We sell spare parts for small industrial diesels, and the one our dealers keep asking for is a 12 V engine stop solenoid: three wires, mounted on a foot. It pulls the injection pump's stop lever to "run" and keeps it there all day. When the power goes, for whatever reason, it must let go by itself, because that is how the key and the safety contacts stop the engine. A contract maker will build it for us, 20,000 a year. I need it at €16 or less, boxed.

The engine sets the interfaces. The pad has two M6 holes 57 mm apart. The pull line runs 27.5 mm above the pad, and the M6 male end for the lever's swivel sits 132 mm ahead of the holes when stopped. Leave about 25 mm of thread free. Travel is 25.4 mm against 59 N all the way. The catalogue will say 125 N pull at full stroke and 200 N hold, at 12 V and 20 °C. The loom gives a run feed (up to 14.4 V, 2 A), a timed feed through a 70 A relay (half a second, two at worst) and a common return. Some dealers pull during cranking, when the battery drops to 10 V. Keep the circuit off the body, and leave the wire ends bare.

It lives beside the engine, from -40 to 120 °C, in dust and spray. Keep it under 1 kg and within 200 mm long, 85 wide and 60 high, not counting the wires. People will lean on the end, so allow 100 N across it. They will also fire it on the bench with nothing connected, and it mustn't come apart.

**Design reasoning**

**What the lever really asks**

The lever takes 59 N over 25.4 mm. Something must also push the mechanism out when the current stops, and that push is paid for on every pull. I choose a return spring of about 18 N out and 36 N in, and allow 6 N for friction and the dirt seal. The magnet must therefore give 59 + 18 + 6 = 83 N at the full gap and 59 + 36 + 6 = 101 N seated. The catalogue figures of 125 and 200 N leave some reserve for heat and a weak battery, but not enough for a hot coil.

**Two windings, because the two jobs differ**

A winding that stays on all day can turn only some 7.5 W into heat in a body this size. Even with all the winding space to itself it would give under 1,000 ampere-turns, far too few across 25 mm of air. So I use two windings on one bobbin:

- Pull: 155 turns of 1.1 mm wire, 0.276 ohm. At 12 V it takes 43 A and gives 6,700 ampere-turns.
- Hold: 874 turns of 0.35 mm wire, 19.1 ohm, 0.63 A, 550 ampere-turns.

The pull winding makes 12 × 43.4 = 521 W. Its copper weighs about 0.127 kg, so two seconds warm it by 521 × 2 / (0.127 × 385) = 21 K. Left on, it would burn. A switch inside the rear end could cut it off, but the loom already times that feed, so a switch would add cost and a wearing contact for nothing. But a stuck relay would burn the coil and keep the engine running. A fuse can't prevent that: it must pass a cold coil's 68 A for two seconds, yet a coil at 133 °C burns on 12 / (0.276 × 1.44) = 30 A. The loom needs a second relay in series, on its own timer, which opens just after the first.

**A cone across the long gap**

With flat faces, 7,270 ampere-turns across 25.4 mm give 0.36 T. On a 22.8 mm plunger that is 0.36² × 408e-6 / (2 × 4πe-7) = 21 N, leaving out stray flux. That is a quarter of what is needed.

The fixed pole therefore carries a cone 22 mm high, from 16.5 to 8 mm across, and the plunger has a matching hollow. With the plunger out, the cone's tip is only 3.4 mm from the plunger's mouth. Seated, the cone keeps 0.4 mm clear all round, so that the flat ring outside it closes and does the holding. I estimate 126 N at full stroke and 211 N seated with annealed steel. Both figures need a prototype.

**Iron round the coil**

The shell is S235 tube, 48 mm outside with a 2.5 mm wall. Its 357 mm² of steel carries the flux back. At each end it is bored to 45.6 mm, which leaves a shoulder for a cover and a 1.2 mm rim to roll over it. End screws would not fit in a 2.5 mm wall, and rolling needs no extra pieces.

The rear cover and pole are one piece of C10C, cold formed and then turned. It weighs about 80 g. From 46 mm bar it would start as 376 g, and the €16 aim rules that out at 20,000 a year. The front cover is made the same way and carries the spring's pocket and the seal's neck.

**What the plunger slides in**

The bobbin could guide the plunger for nothing, but moulding draft opens its bore from 24.2 to 24.7 mm at the ends. I add a brass liner, 24 mm by 0.5, from tube drawn to size, so there is no honing. The plunger is 11SMnPb30, ground and chromed to 22.84 mm, which leaves 0.16 mm of play. The liner is bonded on the pole and in the front cover, which also keeps potting resin out of the bore.

A 100 N push across the rod's tip loads the front of the 60.8 mm guide with 100 × 144.1 / 60.8 = 237 N. The liner stands 23 mm out of its cover there, and bends at 26 MPa.

**Out by spring, and not out of the body**

The spring is 1.7 mm wire, 28.4 mm across, 87 mm free and 61 mm fitted: 26 × 0.69 = 18 N. Seated it gives 36 N.

On the engine the lever normally ends the outward travel. On the bench nothing does: the spring gives (18 + 36) / 2 × 0.0254 = 0.69 J to 0.29 kg of moving parts. A shoulder on the plunger meets a silicone buffer, and the buffer meets a brass stop bush crimped into the liner after the plunger is in. Spread over 3 mm of rubber, that energy averages 230 N. A groove 1 mm wide and 0.4 mm deep along the plunger throttles the air and slows it further.

**Keeping dirt out**

A lip seal would have to slide 25 mm on a gritty shank. I use a closed silicone boot, held on the front cover by a stainless steel tie and clamped on the rod. Four shallow facets along it give the trapped air somewhere to go when the plunger draws in. A steel spacer inside its nose takes the nut's clamp and limits the rubber's squeeze to 12%.

**The rod and the foot**

The rod is M6, class 8.8, and bottoms in the plunger, so its length needs no setting. A 16 mm nut clamps spring seat, spacer, boot and washer. Beyond it 26.5 mm of thread stays free. The 100 N push bends the rod there at 100 × 26.5 / 10.65 = 249 MPa, against 640.

The foot is 3 mm S355 strip, stamped to hug the shell and joined by two projection welds before plating. A clamp band would add a screw and could slip round the body. Pushed sideways, the welds, 12.4 mm apart, each take 100 × 135 / 12.4 = 1,090 N, or 46 MPa. The slots are 57 mm apart, and a 5 mm key passes the shell with 1.6 mm to spare.

**Wires and insulation**

Three silicone-insulated 2.5 mm² leads leave the rear through a silicone grommet: red for hold, white for pull, black for return. Each is crimped in a brass splice whose head bears on the bobbin, so a tug never reaches the windings. The taped coil is 42.2 mm across. A polyimide film round it brings that to 42.55 mm in a 43 mm bore, and epoxy fills the rest, seals the rolled seams and carries heat to the shell.

**Order of assembly, and repair**

1. Anneal the shell, both covers and the plunger, formed and turned but not yet ground or plated. Weld the foot to the shell; plate both.
2. Press the splices into the bobbin, wind and tape both coils, solder the ends, wrap the film and crimp the leads.
3. Bond the liner on the pole, slide the coil on, and put this unit in the shell.
4. Fit the front cover, roll both rims, bond the liner in the cover, pot, and shrink the lead sleeve on.
5. Gauge the bore, insert the plunger with its rod and buffer, and crimp the stop bush.
6. Add spring, seat, spacer, boot, washer, nut and tie. Test force, current and insulation.

Boot and spring can be replaced by cutting the tie and undoing the nut. The coil cannot be repaired.

**Check against the brief**

- Travel, pad holes, pull line, rod position and free thread: met (25.4, 57, 27.5, 132 and 26.5 mm).
- Size: met, 179.8 × 73.5 × 51.5 mm of the 200 × 85 × 60 allowed, with the grommet, without the sleeved wires. Mass: not shown until a prototype is weighed, 0.95 kg by estimate against 1 kg.
- 125 N pull and 200 N hold: to be tested, and at risk. The estimates could be 4% high. That would leave 126 × 0.96 = 121 N of pull, too little, and the pull winding would need thicker wire on a longer coil. They also assume annealing. Without it the pull drops about 3%, and the hot hold up to 28%. Shell, covers and plunger are therefore annealed once formed and turned, before the foot is welded on and before grinding and plating.
- Pulling in at 10 V: missed with a coil above about 50 °C, to be tested with a colder one. With the forces taken 4% lower and no help from momentum, the full lever load needs about 11 V at 80 °C and 12.8 V at 133 °C. Dealers should pull at key-on, before the starter draws; with the hottest coil even that can fail. Question to the buyer: is a hot pull at 10 V worth thicker wire on a longer coil, perhaps past 1 kg?
- Feeds: the run feed is met, as hold stays under 1 A of its 2 A. The timed feed is met at 12 V (43 A, or 57 A at -40 °C), but not shown at 14.4 V and -40 °C. There 143 turns would take 74 A, past the relay's 70; the 155 take 74 × 143 / 155 = 68 A at the same ampere-turns, and make the body 4 mm longer. Wire 1% thicker would take 70 A, so its tolerance must be set and the current measured on a cold coil.
- Heat: met by estimate, to be tested. At 14.4 V in still air of 80 °C the coil settles near 133 °C, so still air of 120 °C gives at most 120 + 53 = 173 °C. Two seconds of pull at 14.4 V then add 469 × 2 / (0.127 × 385) = 19 K, to 192 °C. Class H means about 20,000 hours at 180 °C, so a few such seconds cost little life. Insulation good for 155 °C would allow air of only about 100 °C, and beyond that depend on the foot carrying heat into the engine. Enamel, tapes, film, leads, lead sleeve and the boot's tie therefore stand 180 °C (class H). Working at -40 °C: to be tested.
- Letting go without power: to be tested. The spring's 36 N must beat the magnetism left in the closed iron; if it doesn't, the pole's flat needs a thin brass shim, which costs hold. With the timed relay stuck, the key can't stop the engine: missed until the loom has its second relay.
- 100 N across the end: to be tested. A push toward the pad pulls each foot screw with 100 × 121.5 / 10.5 / 2 = 579 N. In 2.5 mm strip that would bend the ears at 579 × 11 / 20.3 = 314 MPa of their 355, and 200 N of outward pull at the same moment would take them past it. The 3 mm strip bears (579 + 200 × 27.5 / 10.5 / 2) × 11 / 29.3 = 316 MPa under both.
- Firing unlinked: to be tested. Inward, the plunger strikes the pole unbuffered with about (126 - 27 - 6) × 0.0254 = 2.4 J, and the rear rim must first be worked out for that blow.
- Dust and spray: to be tested. If the boot's facets do not take up the trapped air, its pressure eats into the pull, and they must be deeper. Silicone also stands fuel poorly, on the boot and on the leads. If the buyer expects fuel there, the boot must be fluorosilicone and the leads PTFE.
- Circuit off the body: met by layout, tested on every unit. Bare ends: met, 15 mm stripped.
- €16: not costed; the maker must quote, box included, before release, and the loom's second relay comes on top. Annealing and the class H parts add to it. Cold-formed covers, drawn liner, rolled rims and the missing switch serve it.

To the buyer: we can't release it without the second relay in the loom. Its rating and its timer's setting have to be worked out with the loom's maker, and the model that follows doesn't have it.

design.py (build123d, millimetres) builds the pieces and their assembly, and ends with product, the parts list, where each made piece names the folder of its shop programs. Its other words: bodies: what moves as one, the first standing still; joins: how the copies of a body hold; joints: a tree, each at 0 in the pose drawn; flexible: thin and springy; stops: copies that meet at the end of a range; springs: their two ends; cables: drawn only; order: each copy with the way it comes from, and how far; show: about six seconds of the product at work; stands: false if it is held, hung or bolted down; mounted: what a wall, door or bench holds; set: formed after fitting; part_of: the larger machine; in_place: wound, tied or threaded where it sits; yearly: how many are made in a year; spec: the ratings, loads, sizes and flows of such a product; drives: what moves each axis; tools: tool points with their payload.

FILE: design.py
"""12 V three-wire engine stop solenoid, foot mounted: pull and hold coil, spring return, 25.4 mm stroke."""

import functools
import math

from build123d import *


# Stations are measured along the axis from the shell's rear face, with the plunger out.
# In the pieces z is the axis, the foot lies toward -y and the leads leave on the +y side.
stroke = 25.4
pull_force, hold_force, lever_load = 125, 200, 59  # newtons at 12 V and 20 C
side_load = 100  # a hand's push across the rod's tip, newtons
lead_in = 0.4

# Shell
body_d, body_len = 48, 64
rear_corner, front_corner = 4, 3
shell_wall, rim_wall = 2.5, 1.2
rim_d = 39.8  # opening left by the rolled rims
rear_in, front_in = 5, 59  # stations of the covers' inner faces
shell_bore = body_d - 2 * shell_wall
seat_d = body_d - 2 * rim_wall

# Bracket
foot_len, foot_w, foot_at = 73.5, 27, 28
foot_t, foot_bend_r = 3, 2
foot_h = 27.5  # mounting face from the axis
saddle_angle, leg_angle = 32, 58
slot_pitch, slot_len, slot_w, slot_at = 57, 10, 7.5, 44.5  # for two M6 socket screws, whose key passes the shell
ear_chamfer, ear_r = 3, 1
weld_angle, weld_d, weld_dent = 15, 5.5, 0.35
projection_d, projection_tip_d, projection_h = 6.6, 2, 1.2  # on the saddle's inside, before welding

# Covers
cover_d, cover_edge = seat_d - 0.2, 0.3  # as formed; slips into the seat before the rim is rolled
boss_d, boss_sunk = 39.4, 0.2
pole_at, cone_base_d, cone_tip_d, cone_h = 7, 16.5, 8, 22  # the long cone pulls evenly over the stroke, the flat land round it holds
pot_hole_d, pot_hole_r, peg_hole_deep = 3, 16, 3  # filling, vent and peg holes
collar_d, collar_end = 34, 66
neck_d, neck_lip_d, neck_lip_at, neck_end = 30.4, 31.6, 71.5, 73.5
pocket_d, spring_at = 28.8, 70

# Plunger and liner
liner_d, liner_wall, liner_edge = 24, 0.5, 0.2  # tube drawn to size
liner_play = 0.1  # on the pole, in the front cover and round the stop bush
liner_bore = liner_d - 2 * liner_wall
pole_d = liner_bore - liner_play
plunger_d = liner_bore - 0.2  # before 0.02 a side of hard chrome
shank_d, shoulder_at, plunger_end = 19, 93.2, 131
flats_af, flats_len = 17, 9  # for a spanner
hollow_d, hollow_floor_d, hollow_deep = cone_base_d + 0.8, cone_tip_d + 0.4, cone_h + 1  # clear of the cone, so that the flat land seats
vent_w, vent_deep = 1, 0.4  # throttles the air that passes the plunger, and so damps it
plunger_at = pole_at + stroke
guide_len = shoulder_at - plunger_at

# Outer stop
buffer_d, buffer_wall, buffer_len, buffer_set = 21.5, 1.5, 7, 0.2  # free sizes, and how far the spring's preload squeezes it
bush_bore, bush_in, bush_flange_t, bush_edge = shank_d + 0.6, 4, 0.8, 0.2
bead_at, bead_w, bead_deep = 1.2, 2, 0.4  # the bush's groove
bush_d = liner_bore - liner_play
stop_at = shoulder_at + buffer_len - buffer_set
liner_len = stop_at + bush_in - rear_in

# Rod, spacer, nut and washer
rod_d, rod_pitch, rod_len, rod_end = 6, 1, 60, 176.5  # M6 x 1 for the stop lever's swivel
dog_d, dog_len, socket_af, socket_deep = 4, 3, 3, 3.5  # dog point and hexagon socket as in ISO 4028
tap_deep = 13
rod_in = plunger_end - rod_end + rod_len
nut_af, nut_h, nut_at, nut_clock = 16, 6, 144, 19
spacer_d, rod_hole = 10, 6.4
washer_d, washer_t = 18, 1.6  # ISO 7093, size 6

# Return spring and its seat: 0.69 N/mm, 18 N with the plunger out and 36 N with it in
spring_wire, spring_d, spring_coils, spring_free = 1.7, 28.4, 6.5, 87
cup_t, cup_bore, cup_h, cup_r = 0.8, 30, 3.6, 1.1
spring_len = plunger_end - spring_at
spacer_len = nut_at - washer_t - plunger_end - cup_t

# Bobbin
core_d, bobbin_bore, flange_d, bobbin_play = 26.2, 24.2, 42.3, 0.2
flange_t, flange_taper, root_r, tube_taper, bobbin_draft = 1.2, 0.25, 0.4, 0.1, 0.5
block_w, block_wall, cell_w = 14.4, 2, 3.4  # a cell for each splice, with walls between them
peg_tip_d, peg_root_d, peg_in = 2.5, 3.1, 2.5

# Windings. The layers cross, so each builds the wire's full size over its enamel (IEC 60317 grade 1, largest).
# The taped coil is 42.2 across, inside the flanges; with the film it is 42.55, in a bore of 43.
winding_len, tail_bend_r = 47, 1.2
pull_wire, pull_over, pull_pitch, pull_layers = 1.1, 1.164, 1.17, 4  # 155 turns, 0.276 ohm, 43 A
hold_wire, hold_over, hold_pitch, hold_layers = 0.35, 0.387, 0.425, 8  # 874 turns, 19.1 ohm, 0.63 A
tape_t, film_t, film_gap = 0.12, 0.125, 0.6
film_d = flange_d + 2 * film_t
bobbin_end = front_in - bobbin_play
winding_at = bobbin_end - flange_t - winding_len
bay_end = winding_at - flange_t
pull_r = core_d / 2
pull_out = pull_r + pull_layers * pull_over
hold_r = pull_out + tape_t
hold_out = hold_r + hold_layers * hold_over

# Leads, splices, grommet and sleeve
lead_d, lead_pitch, lead_r = 3.5, 4.4, 15.7  # 2.5 mm2 in silicone, side by side
strand_d, strands, bare_len, splay = 0.4, 9, 15, 28
conductor_d = 2
splice_d, fork_floor, fork_w, fork_deep = 3.3, 0.5, 1.35, 1.6  # the splice's head
barrel_d, barrel_len, barrel_bore, crimp_len, barrel_press = 2.7, 6.7, 2.1, 5, 0.02
grommet_w, grommet_flange_w, grommet_flange_t, flange_play = 5.6, 7, 1, 0.2
barb_w, barb_h, snout_w, snout_len = 6.8, 1.2, 5.6, 2.3
grommet_grip, lead_grip = 0.2, 0.1  # a side: together they squeeze its wall by a sixth
sleeve_wall, sleeve_end, sleeve_taper = 0.5, -26, 1.5
red_x, white_x, black_x = -lead_pitch, 0, lead_pitch
splice_at = rear_in + block_wall
pull_coil = (pull_r, pull_wire, pull_over, pull_layers, white_x)
hold_coil = (hold_r, hold_wire, hold_over, hold_layers, red_x)

# Boot: station, radius over the four ridges, depth of the facets between them
boot_rows = [(71.7, 17.4, 0), (74.5, 17.7, 0), (77, 19.1, 0.9), (80, 21.6, 2.9), (83, 23.1, 4.3), (86, 23.4, 4.7), (122, 22.9, 4.6), (125, 22.5, 4.2),
             (128, 21, 2.7), (131, 18.7, 1), (134, 15.9, 0), (135.5, 14.3, 0), (139.5, 13.3, 0), (143.3, 9.2, 0)]
boot_neck_d, boot_clock = 34, 40
hollow, boot_step = 0.3, 2.8  # how far the facets spread toward the ridges; distance between sections
boot_wall, boot_sleeve_d, boot_nose_t = 1.5, 15, 3.8
neck_squeeze = 0.2  # under the tie, a ninth of the neck's wall
nose_grip, nose_squeeze = 0.3, 0.6  # on the spacer and on the spring seat; with the washer's share the nose is squeezed 12%

# Cable tie
tie_at, tie_w, tie_t, tie_clock = 66.6, 4.6, 0.3, 15
tie_head_w, tie_head_len, tie_head_h = 5.6, 8.5, 2.5

BASE = (Align.CENTER, Align.CENTER, Align.MIN)


def outline(*corners):
    """A half section through (radius, z) corners; a third number rounds that corner."""
    with BuildSketch(Plane.XZ) as section:
        Polygon(*[c[:2] for c in corners], align=None)
        for r, z, radius in (c for c in corners if len(c) == 3):
            fillet(section.vertices().sort_by_distance((r, z, 0))[0], radius)
    return section.sketch


def ring(inner_r, outer_r, length):
    with BuildPart() as part:
        Cylinder(outer_r, length, align=BASE)
        Cylinder(inner_r, length, align=BASE, mode=Mode.SUBTRACT)
    return part.part


def lead_slot(width, z, y=0):
    """An oblong round the row of three leads."""
    with BuildSketch(Plane.XY.offset(z)) as slot:
        with Locations((0, y)):
            SlotCenterToCenter(2 * lead_pitch, width)
    return slot.sketch


def shell_middle():
    """Corners of the bore between the covers' seats, from the front to the rear."""
    seat, bore = seat_d / 2, shell_bore / 2
    return [(seat, front_in), (bore + lead_in, front_in), (bore, front_in - lead_in), (bore, rear_in + lead_in), (bore + lead_in, rear_in), (seat, rear_in)]


def make_shell():
    """Steel tube, the return path of the flux; its thinned ends are rolled over the covers."""
    r, seat, opening = body_d / 2, seat_d / 2, rim_d / 2
    with BuildPart() as shell:
        revolve(outline((opening, 0), (r, 0, rear_corner), (r, body_len, front_corner), (opening, body_len), (opening, body_len - rim_wall),
                        (seat, body_len - rim_wall, front_corner - rim_wall), *shell_middle(), (seat, rim_wall, rear_corner - rim_wall), (opening, rim_wall)), Axis.Z)
    return shell.part


def foot_middle(overrun=0):
    """The middle line of the bracket's section: ear, leg, saddle, leg, ear."""
    a, b, r = math.radians(saddle_angle), math.radians(leg_angle), foot_bend_r + foot_t / 2
    saddle_r = (body_d + foot_t) / 2
    leg = (foot_h - foot_t / 2 - saddle_r * math.cos(a) - r * (1 + math.cos(a) - 2 * math.cos(b))) / math.sin(b)
    with BuildLine() as middle:
        edge = CenterArc((0, 0), saddle_r, -90 - saddle_angle, 2 * saddle_angle)
        edge = JernArc(edge @ 1, edge % 1, r, -saddle_angle - leg_angle)
        edge = Line(edge @ 1, edge @ 1 + edge % 1 * leg)
        edge = JernArc(edge @ 1, edge % 1, r, leg_angle)
        Line(edge @ 1, (foot_len / 2 + overrun, (edge @ 1).Y))
        mirror([e for e in middle.edges() if e.center().X > 1], Plane.YZ)
    return middle.wire()


def foot_section(overrun=0):
    middle = foot_middle(overrun)
    with BuildSketch() as section:
        with BuildLine():
            sides = [middle.offset_2d(foot_t / 2, side=side, closed=False) for side in (Side.LEFT, Side.RIGHT)]
            add(sides)
            for end in (0, -1):
                Line(*[side.vertices().sort_by(Axis.X)[end] for side in sides])
        make_face()
    return section.sketch


def weld_cones(base_r, base_d, tip_d, height):
    """A cone at each weld, which stands base_r from the axis and points at it."""
    with BuildPart() as cones:
        for side in (-1, 1):
            with Locations(Rot(0, 0, side * weld_angle) * Pos(0, -base_r, foot_w / 2) * Rot(-90, 0, 0)):
                Cone(base_d / 2, tip_d / 2, height, align=BASE)
    return cones.part


def make_bracket():
    """A saddle that hugs the shell, two legs and two slotted ears; as welded, with its two projections collapsed and a dent left behind each."""
    with BuildPart() as bracket:
        extrude(foot_section(), amount=foot_w, dir=(0, 0, 1))
        for end, corner, size in ((0, chamfer, ear_chamfer), (-1, fillet, ear_r)):
            corner([e for e in bracket.edges().filter_by(Axis.Y).group_by(Axis.Z)[end] if abs(e.center().X) > foot_len / 2 - 0.1], size)
        with BuildSketch(Plane.XZ.offset(foot_h)):
            with Locations((0, slot_at - foot_at)), GridLocations(slot_pitch, 0, 2, 1):
                SlotOverall(slot_len, slot_w)
        extrude(amount=-foot_t, mode=Mode.SUBTRACT)
        add(weld_cones(body_d / 2 + foot_t + weld_dent, weld_d + 2 * weld_dent, weld_d - 2 * weld_dent, 2 * weld_dent), mode=Mode.SUBTRACT)
    return bracket.part


def rear_cover_outline():
    r, pole = cover_d / 2, pole_d / 2
    face, rim, land = boss_sunk - rear_in, rim_wall - rear_in, pole_at - rear_in
    return outline((0, face), (boss_d / 2 - lead_in, face), (boss_d / 2, face + lead_in), (boss_d / 2, rim), (r, rim, rear_corner - rim_wall), (r, -cover_edge), (r - cover_edge, 0),
                   (pole, 0), (pole, land - lead_in), (pole - lead_in, land), (cone_base_d / 2, land), (cone_tip_d / 2, land + cone_h), (0, land + cone_h))


def make_rear_cover():
    """Disc and fixed pole in one; z = 0 is the inner face."""
    with BuildPart() as cover:
        revolve(rear_cover_outline(), Axis.Z)
        extrude(lead_slot(grommet_w, 0, lead_r), amount=-rear_in, mode=Mode.SUBTRACT)
        extrude(lead_slot(grommet_flange_w, 0, lead_r), amount=-grommet_flange_t, mode=Mode.SUBTRACT)
        with PolarLocations(pot_hole_r, 2):
            Cylinder(pot_hole_d / 2, 2 * rear_in, mode=Mode.SUBTRACT)
        with Locations((0, -pot_hole_r)):
            Cylinder(pot_hole_d / 2, 2 * peg_hole_deep, mode=Mode.SUBTRACT)
    return cover.part


def make_front_cover():
    """Disc with the boot's neck and the spring's pocket; z = 0 is the inner face."""
    r, bore = cover_d / 2, (liner_d + liner_play) / 2
    rim, face, collar = body_len - rim_wall - front_in, body_len - boss_sunk - front_in, collar_end - front_in
    lip, end, floor = neck_lip_at - front_in, neck_end - front_in, spring_at - front_in
    with BuildPart() as cover:
        revolve(outline((bore + lead_in, 0), (r - cover_edge, 0), (r, cover_edge), (r, rim, front_corner - rim_wall), (boss_d / 2, rim), (boss_d / 2, face - lead_in), (boss_d / 2 - lead_in, face),
                        (collar_d / 2, face), (collar_d / 2, collar - lead_in), (collar_d / 2 - lead_in, collar), (neck_d / 2, collar), (neck_d / 2, lip), (neck_lip_d / 2, lip),
                        (neck_lip_d / 2, end - 1), (neck_d / 2, end), (pocket_d / 2 + cover_edge, end), (pocket_d / 2, end - cover_edge), (pocket_d / 2, floor),
                        (bore + cover_edge, floor), (bore, floor - cover_edge), (bore, lead_in)), Axis.Z)
    return cover.part


def make_liner():
    """Brass guide, bonded on the pole and in the front cover; well beyond the plunger's run it is crimped into the stop bush's groove."""
    r, bore = liner_d / 2, liner_bore / 2
    a, deep = stop_at + bead_at - rear_in, liner_play / 2 + bead_deep
    b = a + bead_w
    with BuildPart() as liner:
        revolve(outline((bore + liner_edge, 0), (r, 0), (r, a + 0.2), (r - deep, a + 0.2 + deep), (r - deep, b - 0.2 - deep), (r, b - 0.2), (r, liner_len), (bore + liner_edge, liner_len),
                        (bore, liner_len - liner_edge), (bore, b), (bore - deep, b - deep), (bore - deep, a + deep), (bore, a), (bore, liner_edge)), Axis.Z)
    return liner.part


def make_stop_bush():
    """The plunger's outer stop, fitted after it: the flange sets the stroke, and the groove is the anvil of the liner's crimp."""
    r, bore, flange, end = bush_d / 2, bush_bore / 2, liner_d / 2, bush_in + bush_flange_t
    with BuildPart() as bush:
        revolve(outline((bore + bush_edge, 0), (r - lead_in, 0), (r, lead_in), (r, bead_at), (r - bead_deep, bead_at), (r - bead_deep, bead_at + bead_w), (r, bead_at + bead_w),
                        (r, bush_in), (flange, bush_in), (flange, end), (bore, end), (bore, bush_edge)), Axis.Z)
    return bush.part


def plunger_outline():
    r, shank, length, core = plunger_d / 2, shank_d / 2, plunger_end - plunger_at, (rod_d - rod_pitch) / 2
    return outline((0, hollow_deep), (hollow_floor_d / 2, hollow_deep), (hollow_d / 2, 0), (r - lead_in, 0), (r, lead_in), (r, guide_len - lead_in), (r - lead_in, guide_len),
                   (shank, guide_len), (shank, length - lead_in), (shank - lead_in, length), (rod_d / 2, length), (rod_d / 2, length - tap_deep),
                   (core, length - tap_deep), (core, length - rod_in), (0, length - rod_in))


def make_plunger():
    """The moving core: hollow cone toward the pole, ground guide with an air groove, shank with spanner flats, tapped M6 over a flat floor."""
    with BuildPart() as plunger:
        revolve(plunger_outline(), Axis.Z)
        with Locations((0, plunger_d / 2, 0)):
            Box(vent_w, 2 * vent_deep, guide_len, align=BASE, mode=Mode.SUBTRACT)
        with Locations((0, 0, plunger_end - plunger_at - flats_len)), PolarLocations(flats_af / 2, 2):
            Box(shank_d, shank_d, flats_len, align=(Align.MIN, Align.CENTER, Align.MIN), mode=Mode.SUBTRACT)
    return plunger.part


def make_buffer():
    """A length of silicone tube, stretched on to the shank: it takes the knock of a plunger that springs out unlinked."""
    return ring(buffer_d / 2 - buffer_wall, buffer_d / 2, buffer_len)


def make_rod():
    """Its dog point bottoms in the plunger and sets its length; a key in the socket drives it in, and holds it while the nut is tightened or undone."""
    r, dog, point = rod_d / 2, dog_d / 2, 0.6
    with BuildPart() as rod:
        revolve(outline((0, 0), (dog, 0), (dog, dog_len), (r - point, dog_len + lead_in), (r, dog_len + lead_in + point), (r, rod_len - point), (r - point, rod_len), (0, rod_len)), Axis.Z)
        with BuildSketch(Plane.XY.offset(rod_len)):
            RegularPolygon(socket_af / 2, 6, major_radius=False)
        extrude(amount=-socket_deep, mode=Mode.SUBTRACT)
    return rod.part


def make_spacer():
    """Carries the boot's nose and limits its squeeze; it stands still while the nut clamps the spring seat through it."""
    return ring(rod_hole / 2, spacer_d / 2, spacer_len)


def make_nut():
    corner = nut_af / math.sqrt(3)
    with BuildPart() as nut:
        with BuildSketch():
            RegularPolygon(nut_af / 2, 6, major_radius=False)
        extrude(amount=nut_h)
        revolve(outline((0, 0), (corner + 0.1, 0), (corner + 0.1, nut_h - 0.7), (nut_af / 2, nut_h), (0, nut_h)), Axis.Z, mode=Mode.INTERSECT)
        Cylinder(rod_d / 2, nut_h, align=BASE, mode=Mode.SUBTRACT)
    return nut.part


def make_washer():
    return ring(rod_hole / 2, washer_d / 2, washer_t)


def make_return_spring():
    return ring(spring_d / 2 - spring_wire, spring_d / 2, spring_len)


def make_spring_seat():
    """A shallow cup over the spring's outer end; z = 0 is its floor."""
    r, rim = cup_bore / 2, cup_t - cup_h
    with BuildPart() as seat:
        revolve(outline((rod_hole / 2, 0), (r, 0, cup_r), (r, rim), (r + cup_t, rim), (r + cup_t, cup_t, cup_r + cup_t), (rod_hole / 2, cup_t)), Axis.Z)
    return seat.part


def bobbin_outline():
    r, core, bore, length = flange_d / 2, core_d / 2, bobbin_bore / 2, bobbin_end - rear_in
    mouth, back = bore + length / 2 * math.tan(math.radians(bobbin_draft)), bay_end - rear_in
    return outline((mouth, 0), (core, 0), (core + tube_taper, back, root_r), (r, back), (r, back + flange_t - flange_taper), (core, back + flange_t, root_r), (core, length - flange_t, root_r),
                   (r, length - flange_t + flange_taper), (r, length), (mouth, length), (bore, length / 2))


def splice_cells():
    """Three slots, open toward the rim and through the rear flange; each takes a splice's head and the coil ends that run to it."""
    top = winding_at + 2 * root_r - rear_in
    with BuildPart() as cells:
        for x in (red_x, white_x, black_x):
            for y in (core_d / 2 - cell_w, flange_d / 2 + 1):
                draft = (y - lead_r) * math.tan(math.radians(bobbin_draft))
                with BuildSketch(Plane.XZ.offset(-y)):
                    with Locations((x, top)):
                        Rectangle(cell_w + 2 * draft, top - block_wall + draft, align=(Align.CENTER, Align.MAX))
            loft(ruled=True)
        Cylinder(core_d / 2, top, align=BASE, mode=Mode.SUBTRACT)
    return cells.part


def bobbin_peg():
    with BuildPart() as peg:
        with Locations((0, -pot_hole_r, -peg_in)):
            Cone(peg_tip_d / 2, peg_root_d / 2, bay_end - rear_in + peg_in, align=BASE)
    return peg.part


@functools.cache
def make_bobbin():
    """Spool whose tube runs on behind the rear flange, with a block that seats the splices and keeps them apart; a peg clocks it."""
    cells = splice_cells()
    with BuildPart() as bobbin:
        revolve(bobbin_outline(), Axis.Z)
        with BuildSketch():
            Circle(flange_d / 2)
            Rectangle(block_w, flange_d, align=(Align.CENTER, Align.MIN), mode=Mode.INTERSECT)
            Circle(core_d / 2 - root_r, mode=Mode.SUBTRACT)
        extrude(amount=bay_end - rear_in)
        add(cells, mode=Mode.SUBTRACT)
        with Locations((0, lead_r)), GridLocations(lead_pitch, 0, 3, 1):
            Cylinder((barrel_d - barrel_press) / 2, 2 * block_wall, align=BASE, mode=Mode.SUBTRACT)
        add(bobbin_peg())
    return bobbin.part


def tail(layer_r, wire, over, x, way):
    """Corners of a coil's end: off its layer, back through the flange, and through the fork of the splice at x. way: 1 start, -1 finish."""
    rise = Vector(x, math.sqrt(layer_r**2 + tail_bend_r**2 - x**2), over / 2)
    on_layer = Vector(0, layer_r, rise.Z).rotate(Axis.Z, math.degrees(way * math.atan(tail_bend_r / layer_r) - math.atan2(x, rise.Y)))
    level = splice_at + fork_floor + wire / 2 - winding_at
    return [on_layer, rise, Vector(x, rise.Y, level), Vector(x, lead_r - math.copysign(splice_d / 2, rise.Y - lead_r), level)]


def coil_tails(inner_r, wire, over, layers, finish_x):
    """Both coils start at the black lead and are wound the same way round; in a fork the thick wire lies at one prong, the thin at the other."""
    first, aside = inner_r + over / 2, (fork_w - wire) / 2 * (-1 if wire == pull_wire else 1)
    return tail(first, wire, over, black_x + aside, 1), tail(first + (layers - 1) * over, wire, over, finish_x + aside, -1)


def tail_wire(corners, wire):
    a, b, c, d = corners
    down, across = Vector(0, 0, -tail_bend_r), (d - c).normalized() * tail_bend_r
    with BuildPart() as end:
        with BuildLine() as path:
            TangentArc(a, b + down, tangent=b - a)
            Line(b + down, c - down)
            TangentArc(c - down, c + across, tangent=down)
            Line(c + across, d)
        with BuildSketch(Plane(a, z_dir=b - a)):
            Circle(wire / 2)
        sweep(path=path.wire())
    return end.part


def winding(inner_r, wire, over, layers, finish_x):
    ends = [tail_wire(corners, wire) for corners in coil_tails(inner_r, wire, over, layers, finish_x)]
    outer_r, corner = inner_r + layers * over, min(root_r, wire / 3)
    with BuildPart() as coil:
        revolve(outline((inner_r, 0, corner), (outer_r, 0, corner), (outer_r, winding_len, corner), (inner_r, winding_len, corner)), Axis.Z)
        add(ends)
    return coil.part


@functools.cache
def make_pull_winding():
    """Next to the bore, from the black lead to the white."""
    return winding(*pull_coil)


@functools.cache
def make_hold_winding():
    """Over the pull winding, from the black lead to the red."""
    return winding(*hold_coil)


def make_inner_tape():
    return ring(pull_out, hold_r, winding_len)


def make_outer_tape():
    return ring(hold_out, hold_out + tape_t, winding_len)


def make_insulating_sleeve():
    """A sheet of film rolled round the coil, from flange to flange."""
    with BuildPart() as sleeve:
        add(ring(film_d / 2 - film_t, film_d / 2, bobbin_end - bay_end))
        Box(film_gap, film_d, body_len, align=(Align.CENTER, Align.MAX, Align.MIN), mode=Mode.SUBTRACT)
    return sleeve.part


def make_splice():
    """Its knurled neck is pressed into the bobbin up to the head, which takes a pull on the lead; the coil ends are soldered in its fork. z = 0 is under the head."""
    with BuildPart() as splice:
        revolve(outline((barrel_bore / 2, -barrel_len), (barrel_d / 2, -barrel_len), (barrel_d / 2, 0), (splice_d / 2, 0), (splice_d / 2, fork_floor + fork_deep),
                        (0, fork_floor + fork_deep), (0, crimp_len - barrel_len), (barrel_bore / 2, crimp_len - barrel_len)), Axis.Z)
        with Locations((0, 0, fork_floor)):
            Box(splice_d, fork_w, fork_deep, align=BASE, mode=Mode.SUBTRACT)
    return splice.part


def make_grommet():
    """Flange inside the rear cover; outside, a barb and a snout for the sleeve. It grips the splices' barrels and the leads. z = 0 is its inner face."""
    outside = boss_sunk - rear_in
    with BuildPart() as grommet:
        extrude(lead_slot(grommet_flange_w - flange_play, 0), amount=-grommet_flange_t)
        extrude(lead_slot(grommet_w + 2 * grommet_grip, 0), amount=outside)
        loft([lead_slot(barb_w, outside), lead_slot(snout_w, outside - barb_h)])
        extrude(lead_slot(snout_w, outside - barb_h), amount=-snout_len)
        with GridLocations(lead_pitch, 0, 3, 1):
            Cylinder(barrel_d / 2 - lead_grip, 4 * rear_in, mode=Mode.SUBTRACT)
        with Locations((0, 0, block_wall - barrel_len)), GridLocations(lead_pitch, 0, 3, 1):
            Cylinder(lead_d / 2 - lead_grip, rear_in, align=(Align.CENTER, Align.CENTER, Align.MAX), mode=Mode.SUBTRACT)
    return grommet.part


def make_lead_sleeve():
    """Heat-shrink tube, as shrunk on to the three leads and the grommet's snout."""
    length, mouth_w = boss_sunk - barb_h - sleeve_end, snout_w - 2 * lead_grip
    rows = [(lead_d, 0), (lead_d, length - snout_len - sleeve_taper), (mouth_w, length - snout_len), (mouth_w, length)]
    with BuildPart() as sleeve:
        loft([lead_slot(w + 2 * sleeve_wall, z) for w, z in rows], ruled=True)
        loft([lead_slot(w, z) for w, z in rows], ruled=True, mode=Mode.SUBTRACT)
    return sleeve.part


def make_potting():
    """Epoxy, drawn in under vacuum. Its room is shut by the shell, the covers, the grommet and the bonded liner: it fills the splices' cells and the gaps
    round and inside the bobbin, seals both rolled seams, plugs the filling and vent holes and leads the coil's heat to the shell. z = 0 is the rear cover's inner face."""
    bobbin, film = make_bobbin(), film_d / 2
    bay, start, end = bay_end - rear_in, winding_at - flange_taper - rear_in, bobbin_end - rear_in
    with BuildPart() as potting:
        add(ring(liner_d / 2, shell_bore / 2, front_in - rear_in))
        revolve(outline((film - film_t, bay), (film, bay), (film, end), (pull_r, end), (pull_r, start), (film - film_t, start)), Axis.Z, mode=Mode.SUBTRACT)
        add(bobbin, mode=Mode.SUBTRACT)
        with PolarLocations(pot_hole_r, 2):
            Cylinder(pot_hole_d / 2, rear_in - boss_sunk, align=(Align.CENTER, Align.CENTER, Align.MAX))
        with Locations((0, lead_r)), GridLocations(lead_pitch, 0, 3, 1):
            Cylinder(splice_d / 2, block_wall + fork_floor + fork_deep, align=BASE, mode=Mode.SUBTRACT)
        for coil in (pull_coil, hold_coil):
            with Locations((0, 0, winding_at - rear_in)):
                add([tail_wire(corners, coil[1] + 0.1) for corners in coil_tails(*coil)], mode=Mode.SUBTRACT)
    return potting.part


def boot_size(station):
    """Ridge radius and facet depth of the boot at a station."""
    a, b = next(pair for pair in zip(boot_rows, boot_rows[1:]) if station <= pair[1][0] + 1e-6)
    f = (station - a[0]) / (b[0] - a[0])
    return a[1] + f * (b[1] - a[1]), a[2] + f * (b[2] - a[2])


def boot_body(first, last, wall=0.0):
    """A smooth four-ridged barrel between two stations; with a wall, the room inside it."""
    count, angles, sections = round((last - first) / boot_step), range(0, 360, 9), []
    for k in range(count + 1):
        station = first + (last - first) * k / count
        ridge, facet = boot_size(station)
        if wall:
            ridge -= wall * math.hypot(1, (boot_size(station + 1.5)[0] - boot_size(station - 1.5)[0]) / 3)
        sunk = [math.sin(math.radians(2 * a - 90)) ** 2 for a in angles]
        points = [Vector(ridge - facet * f * (1 + hollow * (1 - f)), 0, station - collar_end).rotate(Axis.Z, a) for a, f in zip(angles, sunk)]
        sections.append(Wire([Edge.make_spline(points, periodic=True, parameters=list(range(len(points) + 1)))]))
    return Solid.make_loft(sections)


def boot_outside():
    with BuildPart() as outside:
        add(boot_body(boot_rows[0][0], boot_rows[-1][0]))
        Cylinder(boot_neck_d / 2, neck_end - collar_end, align=BASE)
    return outside.part


def boot_inside():
    """The room in the boot: the neck's seat, the barrel, and the bore of the sleeve in its nose."""
    lip, mouth, nose = neck_lip_at - collar_end, neck_end - collar_end, boot_rows[-1][0] - collar_end
    with BuildPart() as inside:
        add(boot_body(neck_end, boot_rows[-1][0] - boot_nose_t, boot_wall))
        revolve(outline((0, 0), (neck_d / 2, 0), (neck_d / 2, lip), (neck_lip_d / 2, lip), (neck_lip_d / 2, mouth + 1), (0, mouth + 1)), Axis.Z)
        with Locations((0, 0, plunger_end + cup_t - nose_squeeze - collar_end)):
            Cylinder(boot_sleeve_d / 2, nose, align=BASE, mode=Mode.SUBTRACT)
        Cylinder(spacer_d / 2 - nose_grip, nose, align=BASE)
    return inside.part


def make_boot():
    """Unvented constant-volume boot: the facets swell out as the plunger goes in."""
    outside, inside = boot_outside(), boot_inside()
    with BuildPart() as boot:
        add(outside)
        add(inside, mode=Mode.SUBTRACT)
    return boot.part


def make_cable_tie():
    """Steel band, as pulled tight round the boot's neck, with the tail cut off at the head."""
    r = boot_neck_d / 2 - neck_squeeze
    with BuildPart() as tie:
        add(ring(r, r + tie_t, tie_w))
        with BuildSketch(Plane.XZ.offset(r + tie_t / 2)):
            with Locations((0, tie_w / 2)):
                RectangleRounded(tie_head_len, tie_head_w, 0.8)
        extrude(amount=tie_head_h)
        fillet(tie.faces().sort_by(Axis.Y)[0].edges(), 0.5)
    return tie.part


lean = math.degrees(math.acos(body_d / 2 / math.hypot(foot_len / 2, foot_h - foot_t)) - math.atan2(foot_h - foot_t, foot_len / 2))
lying = Pos(0, 0, body_d / 2) * Rot(-lean, 0, 0) * Rot(0, 90, 0)


def at(station, x=0, y=0, clock=0):
    return lying * Pos(x, y, station) * Rot(0, 0, clock)


def point(station, x=0, y=0):
    return [round(v, 2) for v in at(station, x, y).position]


if __name__ == "__main__":
    splice = make_splice()
    assembly = Compound(children=[
        at(0) * make_shell(),  # Shell-1
        at(foot_at) * make_bracket(),  # Bracket-1
        at(rear_in) * make_rear_cover(),  # Rear cover-1
        at(front_in) * make_front_cover(),  # Front cover-1
        at(rear_in) * make_liner(),  # Liner-1
        at(rear_in) * make_bobbin(),  # Bobbin-1
        at(winding_at) * make_pull_winding(),  # Pull winding-1
        at(winding_at) * make_inner_tape(),  # Inner tape-1
        at(winding_at) * make_hold_winding(),  # Hold winding-1
        at(winding_at) * make_outer_tape(),  # Outer tape-1
        at(bay_end) * make_insulating_sleeve(),  # Insulating sleeve-1
        *[at(splice_at, x, lead_r, clock=90) * splice for x in (red_x, white_x, black_x)],  # Splice
        at(rear_in, 0, lead_r) * make_grommet(),  # Grommet-1
        at(rear_in) * make_potting(),  # Potting-1
        at(sleeve_end, 0, lead_r) * make_lead_sleeve(),  # Lead sleeve-1
        at(plunger_at) * make_plunger(),  # Plunger-1
        at(shoulder_at) * make_buffer(),  # Buffer-1
        at(stop_at) * make_stop_bush(),  # Stop bush-1
        at(rod_end - rod_len) * make_rod(),  # Rod-1
        at(spring_at) * make_return_spring(),  # Return spring-1
        at(plunger_end) * make_spring_seat(),  # Spring seat-1
        at(plunger_end + cup_t) * make_spacer(),  # Spacer-1
        at(collar_end, clock=45 - boot_clock) * make_boot(),  # Boot-1
        at(nut_at - washer_t) * make_washer(),  # Washer-1
        at(nut_at, clock=nut_clock) * make_nut(),  # Nut-1
        at(tie_at, clock=-tie_clock) * make_cable_tie(),  # Cable tie-1
    ])

# The leads' loop beyond the sleeve.
red_loop = [(-35.5, 12, 21.5), (-39, 2.5, 21), (-34, -11, 20.5), (-21, -23.5, 11.5), (-2.5, -42, 8), (11.5, -49.5, 7.5), (27, -53.5, 7), (42, -55, 8), (57, -53, 9), (70, -50, 10)]
white_loop = [(-37, 9.5, 17), (-41.5, -0.5, 16), (-37.5, -13, 17), (-32, -21.5, 18), (-22, -31, 18.5), (-10.5, -37, 17.5), (5, -41.5, 14), (23, -44, 10), (42, -46, 7), (60, -48, 6), (70, -49, 6)]
black_loop = [(-35, 9, 13.5), (-39, 0, 12), (-36, -11, 10), (-27, -22, 9), (-17, -29.5, 6), (-4.5, -38, 3.5), (10, -45, 2.5), (26, -48, 2), (45, -49.5, 2), (60, -49.5, 2), (73, -47, 2)]


def lead(x, loop, colour):
    """From its splice through the grommet and the sleeve, then round the loop."""
    straight = [point(station, x, lead_r) for station in (splice_at - barrel_len, boss_sunk - barb_h - snout_len, sleeve_end)]
    run = [Vector(p) for p in (straight[-1], *loop, loop[-1])]
    ways = [list((c - a).normalized()) for a, c in zip(run, run[2:])]
    return {"d": lead_d, "finish": colour + " rubber", "through": [["body", p, [-1, 0, 0]] for p in straight] + [["body", list(p), w] for p, w in zip(loop, ways)]}


def conductor(x):
    """The lead's stripped inner end, in the barrel of its splice."""
    return {"d": conductor_d, "finish": "copper", "through": [["body", point(station, x, lead_r), [1, 0, 0]] for station in (splice_at - barrel_len, splice_at - barrel_len + crimp_len)]}


def bare_strands(loop):
    """The stripped end of a lead, splayed out."""
    end = Vector(loop[-1])
    ahead = (end - Vector(loop[-2])).normalized()
    for k in range(strands):
        side = Vector(0, 0, 1).cross(ahead).normalized().rotate(Axis((0, 0, 0), ahead), 360 * k / strands)
        way = (ahead + side * math.tan(math.radians(splay if k % 2 == 0 else splay / 2))).normalized()
        tip = end + way * bare_len
        tip = Vector(tip.X, tip.Y, max(tip.Z, strand_d))
        yield {"d": strand_d, "finish": "chrome", "through": [["body", list(end + side * (conductor_d - strand_d) / 2), list(ahead)], ["body", list(tip), list((tip - end).normalized())]]}


def male(start, end):
    return {"male": True, "d": rod_d, "pitch": rod_pitch, "from": [0, 0, start], "to": [0, 0, end]}


def female(start, end):
    return {**male(start, end), "male": False}


REAR, FRONT = [-1, 0, 0], [1, 0, 0]
foot_way = [0, -math.cos(math.radians(lean)), math.sin(math.radians(lean))]

product = {
    "name": "12 V engine stop solenoid, three-wire, foot mounted",
    "yearly": 20000,
    "pieces": {
        "Shell": {"folder": "shell", "material": "mild steel S235", "finish": "zinc steel", "set": True},
        "Bracket": {"folder": "bracket", "material": "structural steel S355", "finish": "zinc steel", "set": True},
        "Rear cover": {"folder": "rear_cover", "material": "cold-heading steel C10C", "finish": "zinc steel"},
        "Front cover": {"folder": "front_cover", "material": "cold-heading steel C10C", "finish": "zinc steel"},
        "Liner": {"folder": "liner", "material": "brass C260", "finish": "brass", "set": True},
        "Bobbin": {"folder": "bobbin", "material": "PPS-GF40", "finish": "black plastic"},
        "Pull winding": {"folder": "pull_winding", "material": "copper", "finish": "copper"},
        "Hold winding": {"folder": "hold_winding", "material": "copper", "finish": "copper"},
        "Inner tape": {"bought": "polyimide coil tape 0.06 x 47, class H, two turns", "material": "polyimide", "finish": "yellow plastic", "grams": 1},
        "Outer tape": {"bought": "polyimide coil tape 0.06 x 47, class H, two turns", "material": "polyimide", "finish": "yellow plastic", "grams": 1},
        "Insulating sleeve": {"folder": "insulating_sleeve", "material": "polyimide", "finish": "yellow plastic", "flexible": True},
        "Splice": {"folder": "splice", "material": "brass C260", "finish": "tin"},
        "Grommet": {"folder": "grommet", "material": "silicone", "finish": "black rubber"},
        "Potting": {"bought": "epoxy potting resin, class H", "material": "epoxy", "finish": "black plastic", "grams": 7.8},
        "Lead sleeve": {"bought": "silicone heat-shrink sleeve for 180 C, 12.7 before shrinking, cut 25 long", "material": "silicone", "finish": "black rubber", "grams": 0.5, "flexible": True},
        "Plunger": {"folder": "plunger", "material": "free-cutting steel 11SMnPb30", "finish": "chrome", "threads": [female(plunger_end - plunger_at, plunger_end - plunger_at - tap_deep)]},
        "Buffer": {"folder": "buffer", "material": "silicone", "finish": "black rubber"},
        "Stop bush": {"folder": "stop_bush", "material": "brass C360", "finish": "brass"},
        "Rod": {"folder": "rod", "material": "bolt steel 23MnB4", "finish": "zinc steel", "threads": [male(dog_len + lead_in, rod_len)]},
        "Return spring": {"folder": "return_spring", "material": "spring steel", "finish": "steel"},
        "Spring seat": {"folder": "spring_seat", "material": "steel DC01", "finish": "zinc steel"},
        "Spacer": {"folder": "spacer", "material": "mild steel S235", "finish": "zinc steel"},
        "Boot": {"folder": "boot", "material": "silicone", "finish": "#8c9aa8 rubber"},
        "Washer": {"bought": "ISO 7093 size 6 washer 6.4 x 18 x 1.6", "material": "steel", "finish": "zinc steel", "grams": 2.8},
        "Nut": {"folder": "nut", "material": "cold-heading steel C10C", "finish": "zinc steel", "threads": [female(0, nut_h)]},
        "Cable tie": {"bought": "stainless steel cable tie 4.6 x 200, uncoated", "material": "steel", "finish": "steel", "grams": 2, "flexible": True},
    },
    "bodies": {"body": ["Shell-1"], "plunger": ["Plunger-1", "Buffer-1", "Rod-1", "Spring seat-1", "Spacer-1", "Washer-1", "Nut-1"]},
    "joins": [
        ["Bracket-1", "Shell-1", "weld"],  # two projection welds
        ["Shell-1", "Rear cover-1", "crimp"],
        ["Shell-1", "Front cover-1", "crimp"],
        ["Liner-1", "Rear cover-1", "glue"],  # retaining compound for 175 C at both ends, which shuts the potting out of the bore
        ["Liner-1", "Front cover-1", "glue"],
        ["Liner-1", "Stop bush-1", "crimp"],
        *[[f"Splice-{n}", "Bobbin-1", "press"] for n in (1, 2, 3)],
        ["Pull winding-1", "Bobbin-1", "linked"],
        ["Inner tape-1", "Pull winding-1", "linked"],
        ["Hold winding-1", "Inner tape-1", "linked"],
        ["Outer tape-1", "Hold winding-1", "linked"],
        ["Splice-1", "Hold winding-1", "solder"],
        ["Splice-2", "Pull winding-1", "solder"],
        ["Splice-3", "Pull winding-1", "solder"],
        ["Splice-3", "Hold winding-1", "solder"],
        ["Grommet-1", "Rear cover-1", "snap"],
        ["Potting-1", "Rear cover-1", "glue"],
        ["Potting-1", "Bobbin-1", "glue"],
        ["Potting-1", "Liner-1", "glue"],
        ["Potting-1", "Shell-1", "glue"],
        ["Potting-1", "Front cover-1", "glue"],
        ["Potting-1", "Insulating sleeve-1", "glue"],
        ["Lead sleeve-1", "Grommet-1", "press"],  # shrunk on with heat
        ["Buffer-1", "Plunger-1", "press"],
        ["Rod-1", "Plunger-1", "glue"],  # threads with anaerobic locker, which also seals them
        ["Nut-1", "Rod-1", "glue"],
        ["Cable tie-1", "Boot-1", "clamp"],
    ],
    "joints": [{"name": "stroke", "type": "slide", "on": "body", "moves": "plunger", "at": point(front_in), "axis": REAR, "range": [0, stroke]}],
    "stops": [{"joint": "stroke", "at": 0, "between": ["Buffer-1", "Stop bush-1"]}, {"joint": "stroke", "at": stroke, "between": ["Plunger-1", "Rear cover-1"]}],
    "springs": [{"copy": "Return spring-1", "from": ["body", point(spring_at)], "to": ["plunger", point(plunger_end)]},
                # The boot is no spring: it is fast to both bodies and folds with a few newtons
                {"copy": "Boot-1", "from": ["body", point(collar_end)], "to": ["plunger", point(boot_rows[-1][0])]}],
    # The stator is both windings and the iron round them. Rated is the pull at the full gap, for 2 s at most; peak is the seated hold winding alone, without a time limit.
    # The speed is not controlled
    "drives": [{"joint": "stroke", "by": ["Pull winding-1", "Plunger-1"], "rated": pull_force, "peak": hold_force, "speed": 500}],
    # The payload is the stop lever's 59 N along the axis, not a weight. With spring, boot and friction that makes 83 N at the full gap and 101 N seated
    #   volts, coil C       12, 20   9, 20   12, 80   10, 80   12, 133   10, 133   9, 133
    #   pull, full gap, N      126      94      102       83        85        67       57
    #   hold, seated, N        211     188      196      174       178       147      126
    "tools": [{"on": "Rod-1", "at": point(rod_end), "payload_kg": 6}],
    # Pull winding, 43 A for 2 s at most: the loom's timed 70 A relay and, still missing there, a second relay in series on its own timer; white lead, Splice-2.
    # Hold winding, 0.63 A without limit: the key's run contact and the stop contacts in series, red lead, Splice-1.
    # At 14.4 V in still air of 80 C it takes 7.5 W and settles at 133 C, at 120 C at no more than 173 C; enamel, bobbin, tapes, film, leads and resin are all of class H (180 C) or better.
    # Both return through Splice-3 and the black lead. Opening the red circuit lets the spring stop the engine, but only while the white lead is dead.
    "cables": [lead(red_x, red_loop, "#e8402c"), lead(white_x, white_loop, "white"), lead(black_x, black_loop, "black"), conductor(red_x), conductor(white_x), conductor(black_x),
               *bare_strands(red_loop), *bare_strands(white_loop), *bare_strands(black_loop)],
    "order": [
        {"group": "coil", "steps": [
            {"put": ["Bobbin-1"]},
            {"put": ["Splice-1", "Splice-2", "Splice-3"], "path": [[10, 0, 0], [-12 * v for v in foot_way]]},
            {"put": ["Pull winding-1"], "in_place": "wound"},
            {"put": ["Inner tape-1"], "in_place": "wound"},
            {"put": ["Hold winding-1"], "in_place": "wound"},
            {"put": ["Outer tape-1"], "in_place": "wound"},
            {"put": ["Insulating sleeve-1"], "from": FRONT, "travel": 54},
            {"put": ["Grommet-1"], "from": REAR, "travel": 10}]},  # threaded on the leads before they are crimped, then slid up to the bobbin
        {"group": "core", "steps": [
            {"put": ["Rear cover-1"]},
            {"put": ["Liner-1"], "from": FRONT, "travel": 30},
            {"put": ["@coil"], "from": FRONT, "travel": 110}]},  # the leads pass loosely through the cover, and the bobbin pushes the grommet home
        {"group": "mover", "steps": [
            {"put": ["Plunger-1"]},
            {"put": ["Rod-1"], "from": FRONT, "travel": 18},  # 3 mm key against a spanner on the plunger's flats, 6 N m
            {"put": ["Buffer-1"], "from": FRONT, "travel": 90}]},
        {"put": ["Shell-1"]},
        {"put": ["Bracket-1"], "from": foot_way, "travel": 20},
        {"put": ["@core"], "from": REAR, "travel": 110},
        {"put": ["Front cover-1"], "from": FRONT, "travel": 50},  # over a mandrel in the liner; the compound is wicked in from the spring's pocket
        {"put": ["Potting-1"], "in_place": "poured"},
        {"put": ["Lead sleeve-1"], "from": REAR, "travel": 10},
        {"put": ["@mover"], "from": FRONT, "travel": 75},  # after the bore has been gauged
        {"put": ["Stop bush-1"], "from": FRONT, "travel": 80},
        {"put": ["Return spring-1"], "from": FRONT, "travel": 110},
        {"put": ["Spring seat-1"], "from": FRONT, "travel": 50},
        {"put": ["Spacer-1"], "from": FRONT, "travel": 50},
        {"put": ["Boot-1"], "from": FRONT, "travel": 115},
        {"put": ["Washer-1"], "from": FRONT, "travel": 40},
        {"put": ["Nut-1"], "from": FRONT, "travel": 40},  # it starts with the spring still free; spanner against the key in the rod, 5 N m
        {"put": ["Cable tie-1"], "in_place": "tied"},
    ],
    "show": [{"move": {"stroke": stroke}, "seconds": 0.5}, {"move": {"stroke": stroke}, "seconds": 1.5}, {"move": {"stroke": 0}, "seconds": 0.5}, {"move": {"stroke": 0}, "seconds": 1},
             {"move": {"stroke": stroke}, "seconds": 0.5}, {"move": {"stroke": stroke}, "seconds": 1.5}, {"move": {"stroke": 0}, "seconds": 0.5}],
    "stands": False,
    "mounted": ["Bracket-1"],
    "part_of": "diesel engine",
    "spec": {
        "grams": 950,
        "volts": 12,
        "mates": [["Rod-1", f"M{rod_d}"], ["Bracket-1", f"holes {slot_pitch}"]],
        "work": [{"drive": "stroke", "by": "motor", "out": "stroke", "travel": stroke, "newtons": lever_load, "rated": pull_force}],
        "loads": [{"on": "Rod-1", "newtons": hold_force, "way": FRONT, "at": point(rod_end)},
                  {"on": "Rod-1", "newtons": side_load, "way": foot_way, "at": point(rod_end)}],
    },
}
